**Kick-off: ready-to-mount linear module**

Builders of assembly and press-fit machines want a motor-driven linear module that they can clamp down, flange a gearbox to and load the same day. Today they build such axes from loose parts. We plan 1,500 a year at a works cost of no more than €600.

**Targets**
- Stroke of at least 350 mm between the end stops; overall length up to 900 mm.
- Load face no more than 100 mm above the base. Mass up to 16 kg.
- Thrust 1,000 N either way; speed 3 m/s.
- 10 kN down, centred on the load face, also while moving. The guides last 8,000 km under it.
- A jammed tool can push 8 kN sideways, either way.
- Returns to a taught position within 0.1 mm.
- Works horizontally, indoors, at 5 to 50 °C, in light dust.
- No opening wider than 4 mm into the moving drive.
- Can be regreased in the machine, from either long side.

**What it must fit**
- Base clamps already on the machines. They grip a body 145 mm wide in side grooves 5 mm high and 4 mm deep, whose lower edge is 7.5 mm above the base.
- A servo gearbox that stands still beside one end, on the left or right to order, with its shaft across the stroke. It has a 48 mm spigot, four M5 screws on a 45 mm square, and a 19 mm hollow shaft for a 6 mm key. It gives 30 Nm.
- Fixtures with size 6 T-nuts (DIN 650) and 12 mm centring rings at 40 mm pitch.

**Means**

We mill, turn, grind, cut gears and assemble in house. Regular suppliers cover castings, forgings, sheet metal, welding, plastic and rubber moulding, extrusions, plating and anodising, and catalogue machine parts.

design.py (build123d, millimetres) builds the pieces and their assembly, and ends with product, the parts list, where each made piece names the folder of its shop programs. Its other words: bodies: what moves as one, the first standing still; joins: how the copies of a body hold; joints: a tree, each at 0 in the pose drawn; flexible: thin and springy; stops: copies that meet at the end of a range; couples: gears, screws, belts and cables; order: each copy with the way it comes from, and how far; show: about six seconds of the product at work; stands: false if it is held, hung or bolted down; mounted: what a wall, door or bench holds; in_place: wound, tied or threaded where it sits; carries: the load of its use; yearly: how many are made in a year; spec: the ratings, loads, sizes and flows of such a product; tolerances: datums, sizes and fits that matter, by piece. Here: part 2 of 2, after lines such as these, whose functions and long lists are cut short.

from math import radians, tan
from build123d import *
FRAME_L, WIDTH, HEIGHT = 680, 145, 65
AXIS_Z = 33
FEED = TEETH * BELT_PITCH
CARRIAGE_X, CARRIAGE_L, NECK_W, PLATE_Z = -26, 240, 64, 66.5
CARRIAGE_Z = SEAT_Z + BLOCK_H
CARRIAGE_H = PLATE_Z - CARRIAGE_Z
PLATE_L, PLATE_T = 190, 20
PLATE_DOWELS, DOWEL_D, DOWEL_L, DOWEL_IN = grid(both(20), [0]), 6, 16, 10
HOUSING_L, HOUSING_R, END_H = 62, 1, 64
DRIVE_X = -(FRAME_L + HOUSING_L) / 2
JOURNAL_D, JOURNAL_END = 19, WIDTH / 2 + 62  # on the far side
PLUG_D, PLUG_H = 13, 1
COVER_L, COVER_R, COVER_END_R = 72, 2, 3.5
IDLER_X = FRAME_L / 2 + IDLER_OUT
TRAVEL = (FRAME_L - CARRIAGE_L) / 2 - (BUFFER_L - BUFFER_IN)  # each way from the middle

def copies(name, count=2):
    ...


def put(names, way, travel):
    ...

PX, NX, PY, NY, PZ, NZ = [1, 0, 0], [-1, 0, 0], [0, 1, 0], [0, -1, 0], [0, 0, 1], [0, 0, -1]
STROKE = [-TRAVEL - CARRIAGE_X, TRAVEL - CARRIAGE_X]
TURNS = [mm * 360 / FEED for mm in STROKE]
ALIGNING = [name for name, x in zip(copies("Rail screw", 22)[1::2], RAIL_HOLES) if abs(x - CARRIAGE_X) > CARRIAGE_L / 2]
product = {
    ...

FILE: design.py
    "joins": [
        *[[name, "Frame-1", "press"] for name in copies("Access plug")],
        *[[name, "Carriage-1", "press"] for name in ["Plate dowel-1", "Plate diamond pin-1"] + copies("Side nipple")],
        # The keys (P9) are a transition fit: the hubs shut them in
        *[[name, "Drive shaft-1", "press"] for name in copies("Drive bearing inner") + copies("Key")],
        ["Drive pulley-1", "Drive shaft-1", "glue"],  # retaining compound takes up the play of the keyed hub
        *[[name, seat, "stake"] for name, seat in zip(copies("Pulley flange", 4), 2 * ["Drive pulley-1"] + 2 * ["Idler pulley-1"])],
        *[[name, "Idler pulley-1", "press"] for name in copies("Idler bearing outer")],  # with retaining compound
        ["Flange cap-1", "Drive housing-1", "snap"],
        *[[name, seat, "glue"] for name, seat in zip(copies("Buffer", 4), copies("Tension mount") + 2 * ["Drive housing-1"])],
        *[[name, seat, "glue"] for name, seat in zip(copies("Clamp film"), copies("Belt clamp"))],
        ["Magnet-1", "Carriage-1", "glue"],
        # From here on, glue is thread sealant on the grease fittings and removable thread locker on the screws
        *[[name, "Top plate-1", "glue"] for name in copies("Port plug") + copies("Plate nipple")],
        *[[name, "Carriage-1", "glue"] for name in copies("Gallery plug", 3)],
        *[[name, "Carriage-1", "glue"] for kind in ("Anchor", "Plate", "Plate end") for name in copies(f"{kind} screw", 4)],
        *[[name, f"Runner block-{i // 4 + 1}", "glue"] for i, name in enumerate(copies("Block screw", 16))],
        *[[name, seat, "glue"] for name, seat in zip(copies("Lock screw"), copies("Tension mount"))],
    ],
    "joints": [  # the drive doesn't lock itself: the machine's motor or its brake holds the carriage
        {"name": "drive", "type": "hinge", "on": "frame", "moves": "drive", "at": [DRIVE_X, 0, AXIS_Z], "axis": PY, "range": TURNS},
        {"name": "idler", "type": "hinge", "on": "frame", "moves": "idler", "at": [IDLER_X, 0, AXIS_Z], "axis": PY},
        {"name": "stroke", "type": "slide", "on": "frame", "moves": "carriage", "at": [CARRIAGE_X, 0, CARRIAGE_Z], "axis": PX, "range": STROKE},
    ],
    "couples": [
        {"follows": "idler", "drive": "drive", "between": ["Idler pulley-1", "Drive pulley-1"], "belt": "Belt-1"},
        {"follows": "stroke", "drive": "drive", "ratio": FEED / 360, "between": ["Carriage-1", "Drive pulley-1"], "belt": "Belt-1"},
    ],
    "stops": [{"joint": "stroke", "at": STROKE[1 - i // 2], "between": ["Carriage-1", name]} for i, name in enumerate(copies("Buffer", 4))],
    "order": [
        {"put": ["Frame-1"]},
        # The near rail is tightened against its shoulder and swaged in; the far one still floats on four slack screws
        put(copies("Rail"), PZ, 70), put([name for name in copies("Rail screw", 22) if name not in ALIGNING], PZ, 70),
        put(["End pin-1", "End pin-2"], NX, 20), put(["End pin-3", "End pin-4"], PX, 20),
        {"group": "carriage", "steps": [
            {"put": ["Carriage-1"]}, put(copies("Gallery plug", 3), PX, 15),
            put(["Side nipple-1", "Magnet-1"], NY, 15), put(["Side nipple-2"], PY, 15),
            put(copies("Block seal", 4), NZ, 10), put(copies("Runner block", 4), NZ, 20),
            put(copies("Block screw", 16), PZ, 40), put(["Plate dowel-1", "Plate diamond pin-1"], PZ, 20)]},
        # The carriage is run along, and the far rail is tightened screw by screw beside it
        put(["@carriage"], PX, 500), put(ALIGNING, PZ, 70),
        put(copies("Guide strip"), PX, 700), {"put": copies("Strip cord"), "in_place": "threaded"},  # drawn in stretched, then let go
        {"group": "drive end", "steps": [
            {"put": ["Drive housing-1"]},
            {"group": "drive wheel", "steps": [{"put": ["Drive pulley-1"]}, put(["Pulley flange-1"], NY, 15), put(["Pulley flange-2"], PY, 15)]},
            put(["@drive wheel"], PX, 70),
            {"group": "shaft", "steps": [{"put": ["Drive shaft-1"]}, put(["Key-1"], NZ, 15)]}, put(["@shaft"], PY, 150),
            *[step for i, way in ((1, NY), (2, PY)) for step in (
                put([f"Drive bearing inner-{i}", f"Drive bearing outer-{i}"], way, 100),
                {"put": [f"Shaft circlip-{i}"], "in_place": "opened"},  # spread with pliers and slid along the shaft
                put([f"Housing circlip-{i}"], way, 90))],
            put(["Key-2"], NZ, 30), put(["Buffer-3", "Buffer-4"], PX, 20)]},
        put(["@drive end"], NX, 40), put(copies("Housing screw", 4), NX, 80),
        {"group": "idler end", "steps": [
            {"put": ["Idler axle-1"]},
            {"group": "idler wheel", "steps": [{"put": ["Idler pulley-1"]}, put(["Pulley flange-3"], NY, 15), put(["Pulley flange-4"], PY, 15)]},
            put(["Idler bearing inner-1", "Idler bearing outer-1"], NY, 50), put(["@idler wheel"], PY, 100),
            put(["Idler bearing inner-2", "Idler bearing outer-2"], PY, 50),
            put(["Idler circlip-1"], NY, 40), put(["Idler circlip-2"], PY, 40),
            put(["Tension mount-1"], NY, 30), put(["Tension mount-2"], PY, 30), put(copies("Buffer"), NX, 20)]},
        put(["@idler end"], PX, 40), put(copies("Mount screw", 4), PX, 90),
        {"put": ["Belt-1"], "in_place": "threaded"},  # wound in by the drive pulley, along the chamber's wall and through the floor
        put(copies("Belt clamp"), PZ, 30), put(copies("Anchor screw", 4), PZ, 50), put(copies("Clamp film"), PZ, 30),
        put(copies("Tension washer"), PX, 20), put(copies("Tension screw"), PX, 60),
        put(["Lock screw-1"], NY, 30), put(["Lock screw-2"], PY, 30),
        put(["Idler cover-1"], PX, 90), put(copies("Cover screw"), PX, 20),
        put(copies("Plate seal"), PZ, 30),
        {"group": "plate", "steps": [
            {"put": ["Top plate-1"]}, put(copies("Port plug"), PZ, 15), put(["Plate nipple-1"], PX, 15), put(["Plate nipple-2"], NX, 15)]},
        put(["@plate"], PZ, 30), put(copies("Plate screw", 4) + copies("Plate end screw", 4), PZ, 55),
        put(["Flange cap-1", "Access plug-1"], NY, 15), put(["Access plug-2"], PY, 15),
    ],
    "show": [{"move": {"drive": mm * 360 / FEED}, "seconds": seconds} for mm, seconds in ((110, 1.5), (-110, 3), (0, 1.5))],
    "carries": [{"on": ["Top plate-1"], "newtons": 11300}],
    "stands": False,
    "mounted": ["Frame-1"],
    "tolerances": {  # each pair of dowel holes is spotted, drilled and reamed in one set-up
        name: {"features": [{"at": [x, y, z], "position": 0.02} for x, y in PLATE_DOWELS]}
        for name, z in (("Carriage", CARRIAGE_H - DOWEL_IN / 2), ("Top plate", (DOWEL_L - DOWEL_IN) / 2))},
    "spec": {
        "size": [HOUSING_L + FRAME_L + COVER_L, WIDTH / 2 + JOURNAL_END + PLUG_H, PLATE_Z + PLATE_T],
        "mates": [["Drive shaft-1", "keyed shaft 19"], ["Drive housing-1", "holes 45"], ["Top plate-1", "slot B6"],
                  ["Top plate-1", "T-slot 6"], ["Frame-1", "rail bed 15"], ["Carriage-1", "square block 15 table"]],
        "work": [{"drive": "drive", "by": "motor", "out": "stroke", "travel": 2 * TRAVEL, "newtons": 1200, "rated": 32500}],
        "loads": [{"joint": "drive", "newton_metres": 32.5},
                  *[{"on": "Top plate-1", "newtons": most, "way": way} for most, way in ((43470, NZ), (21730, PZ), (12600, PY), (12600, NY))]],
    },
}
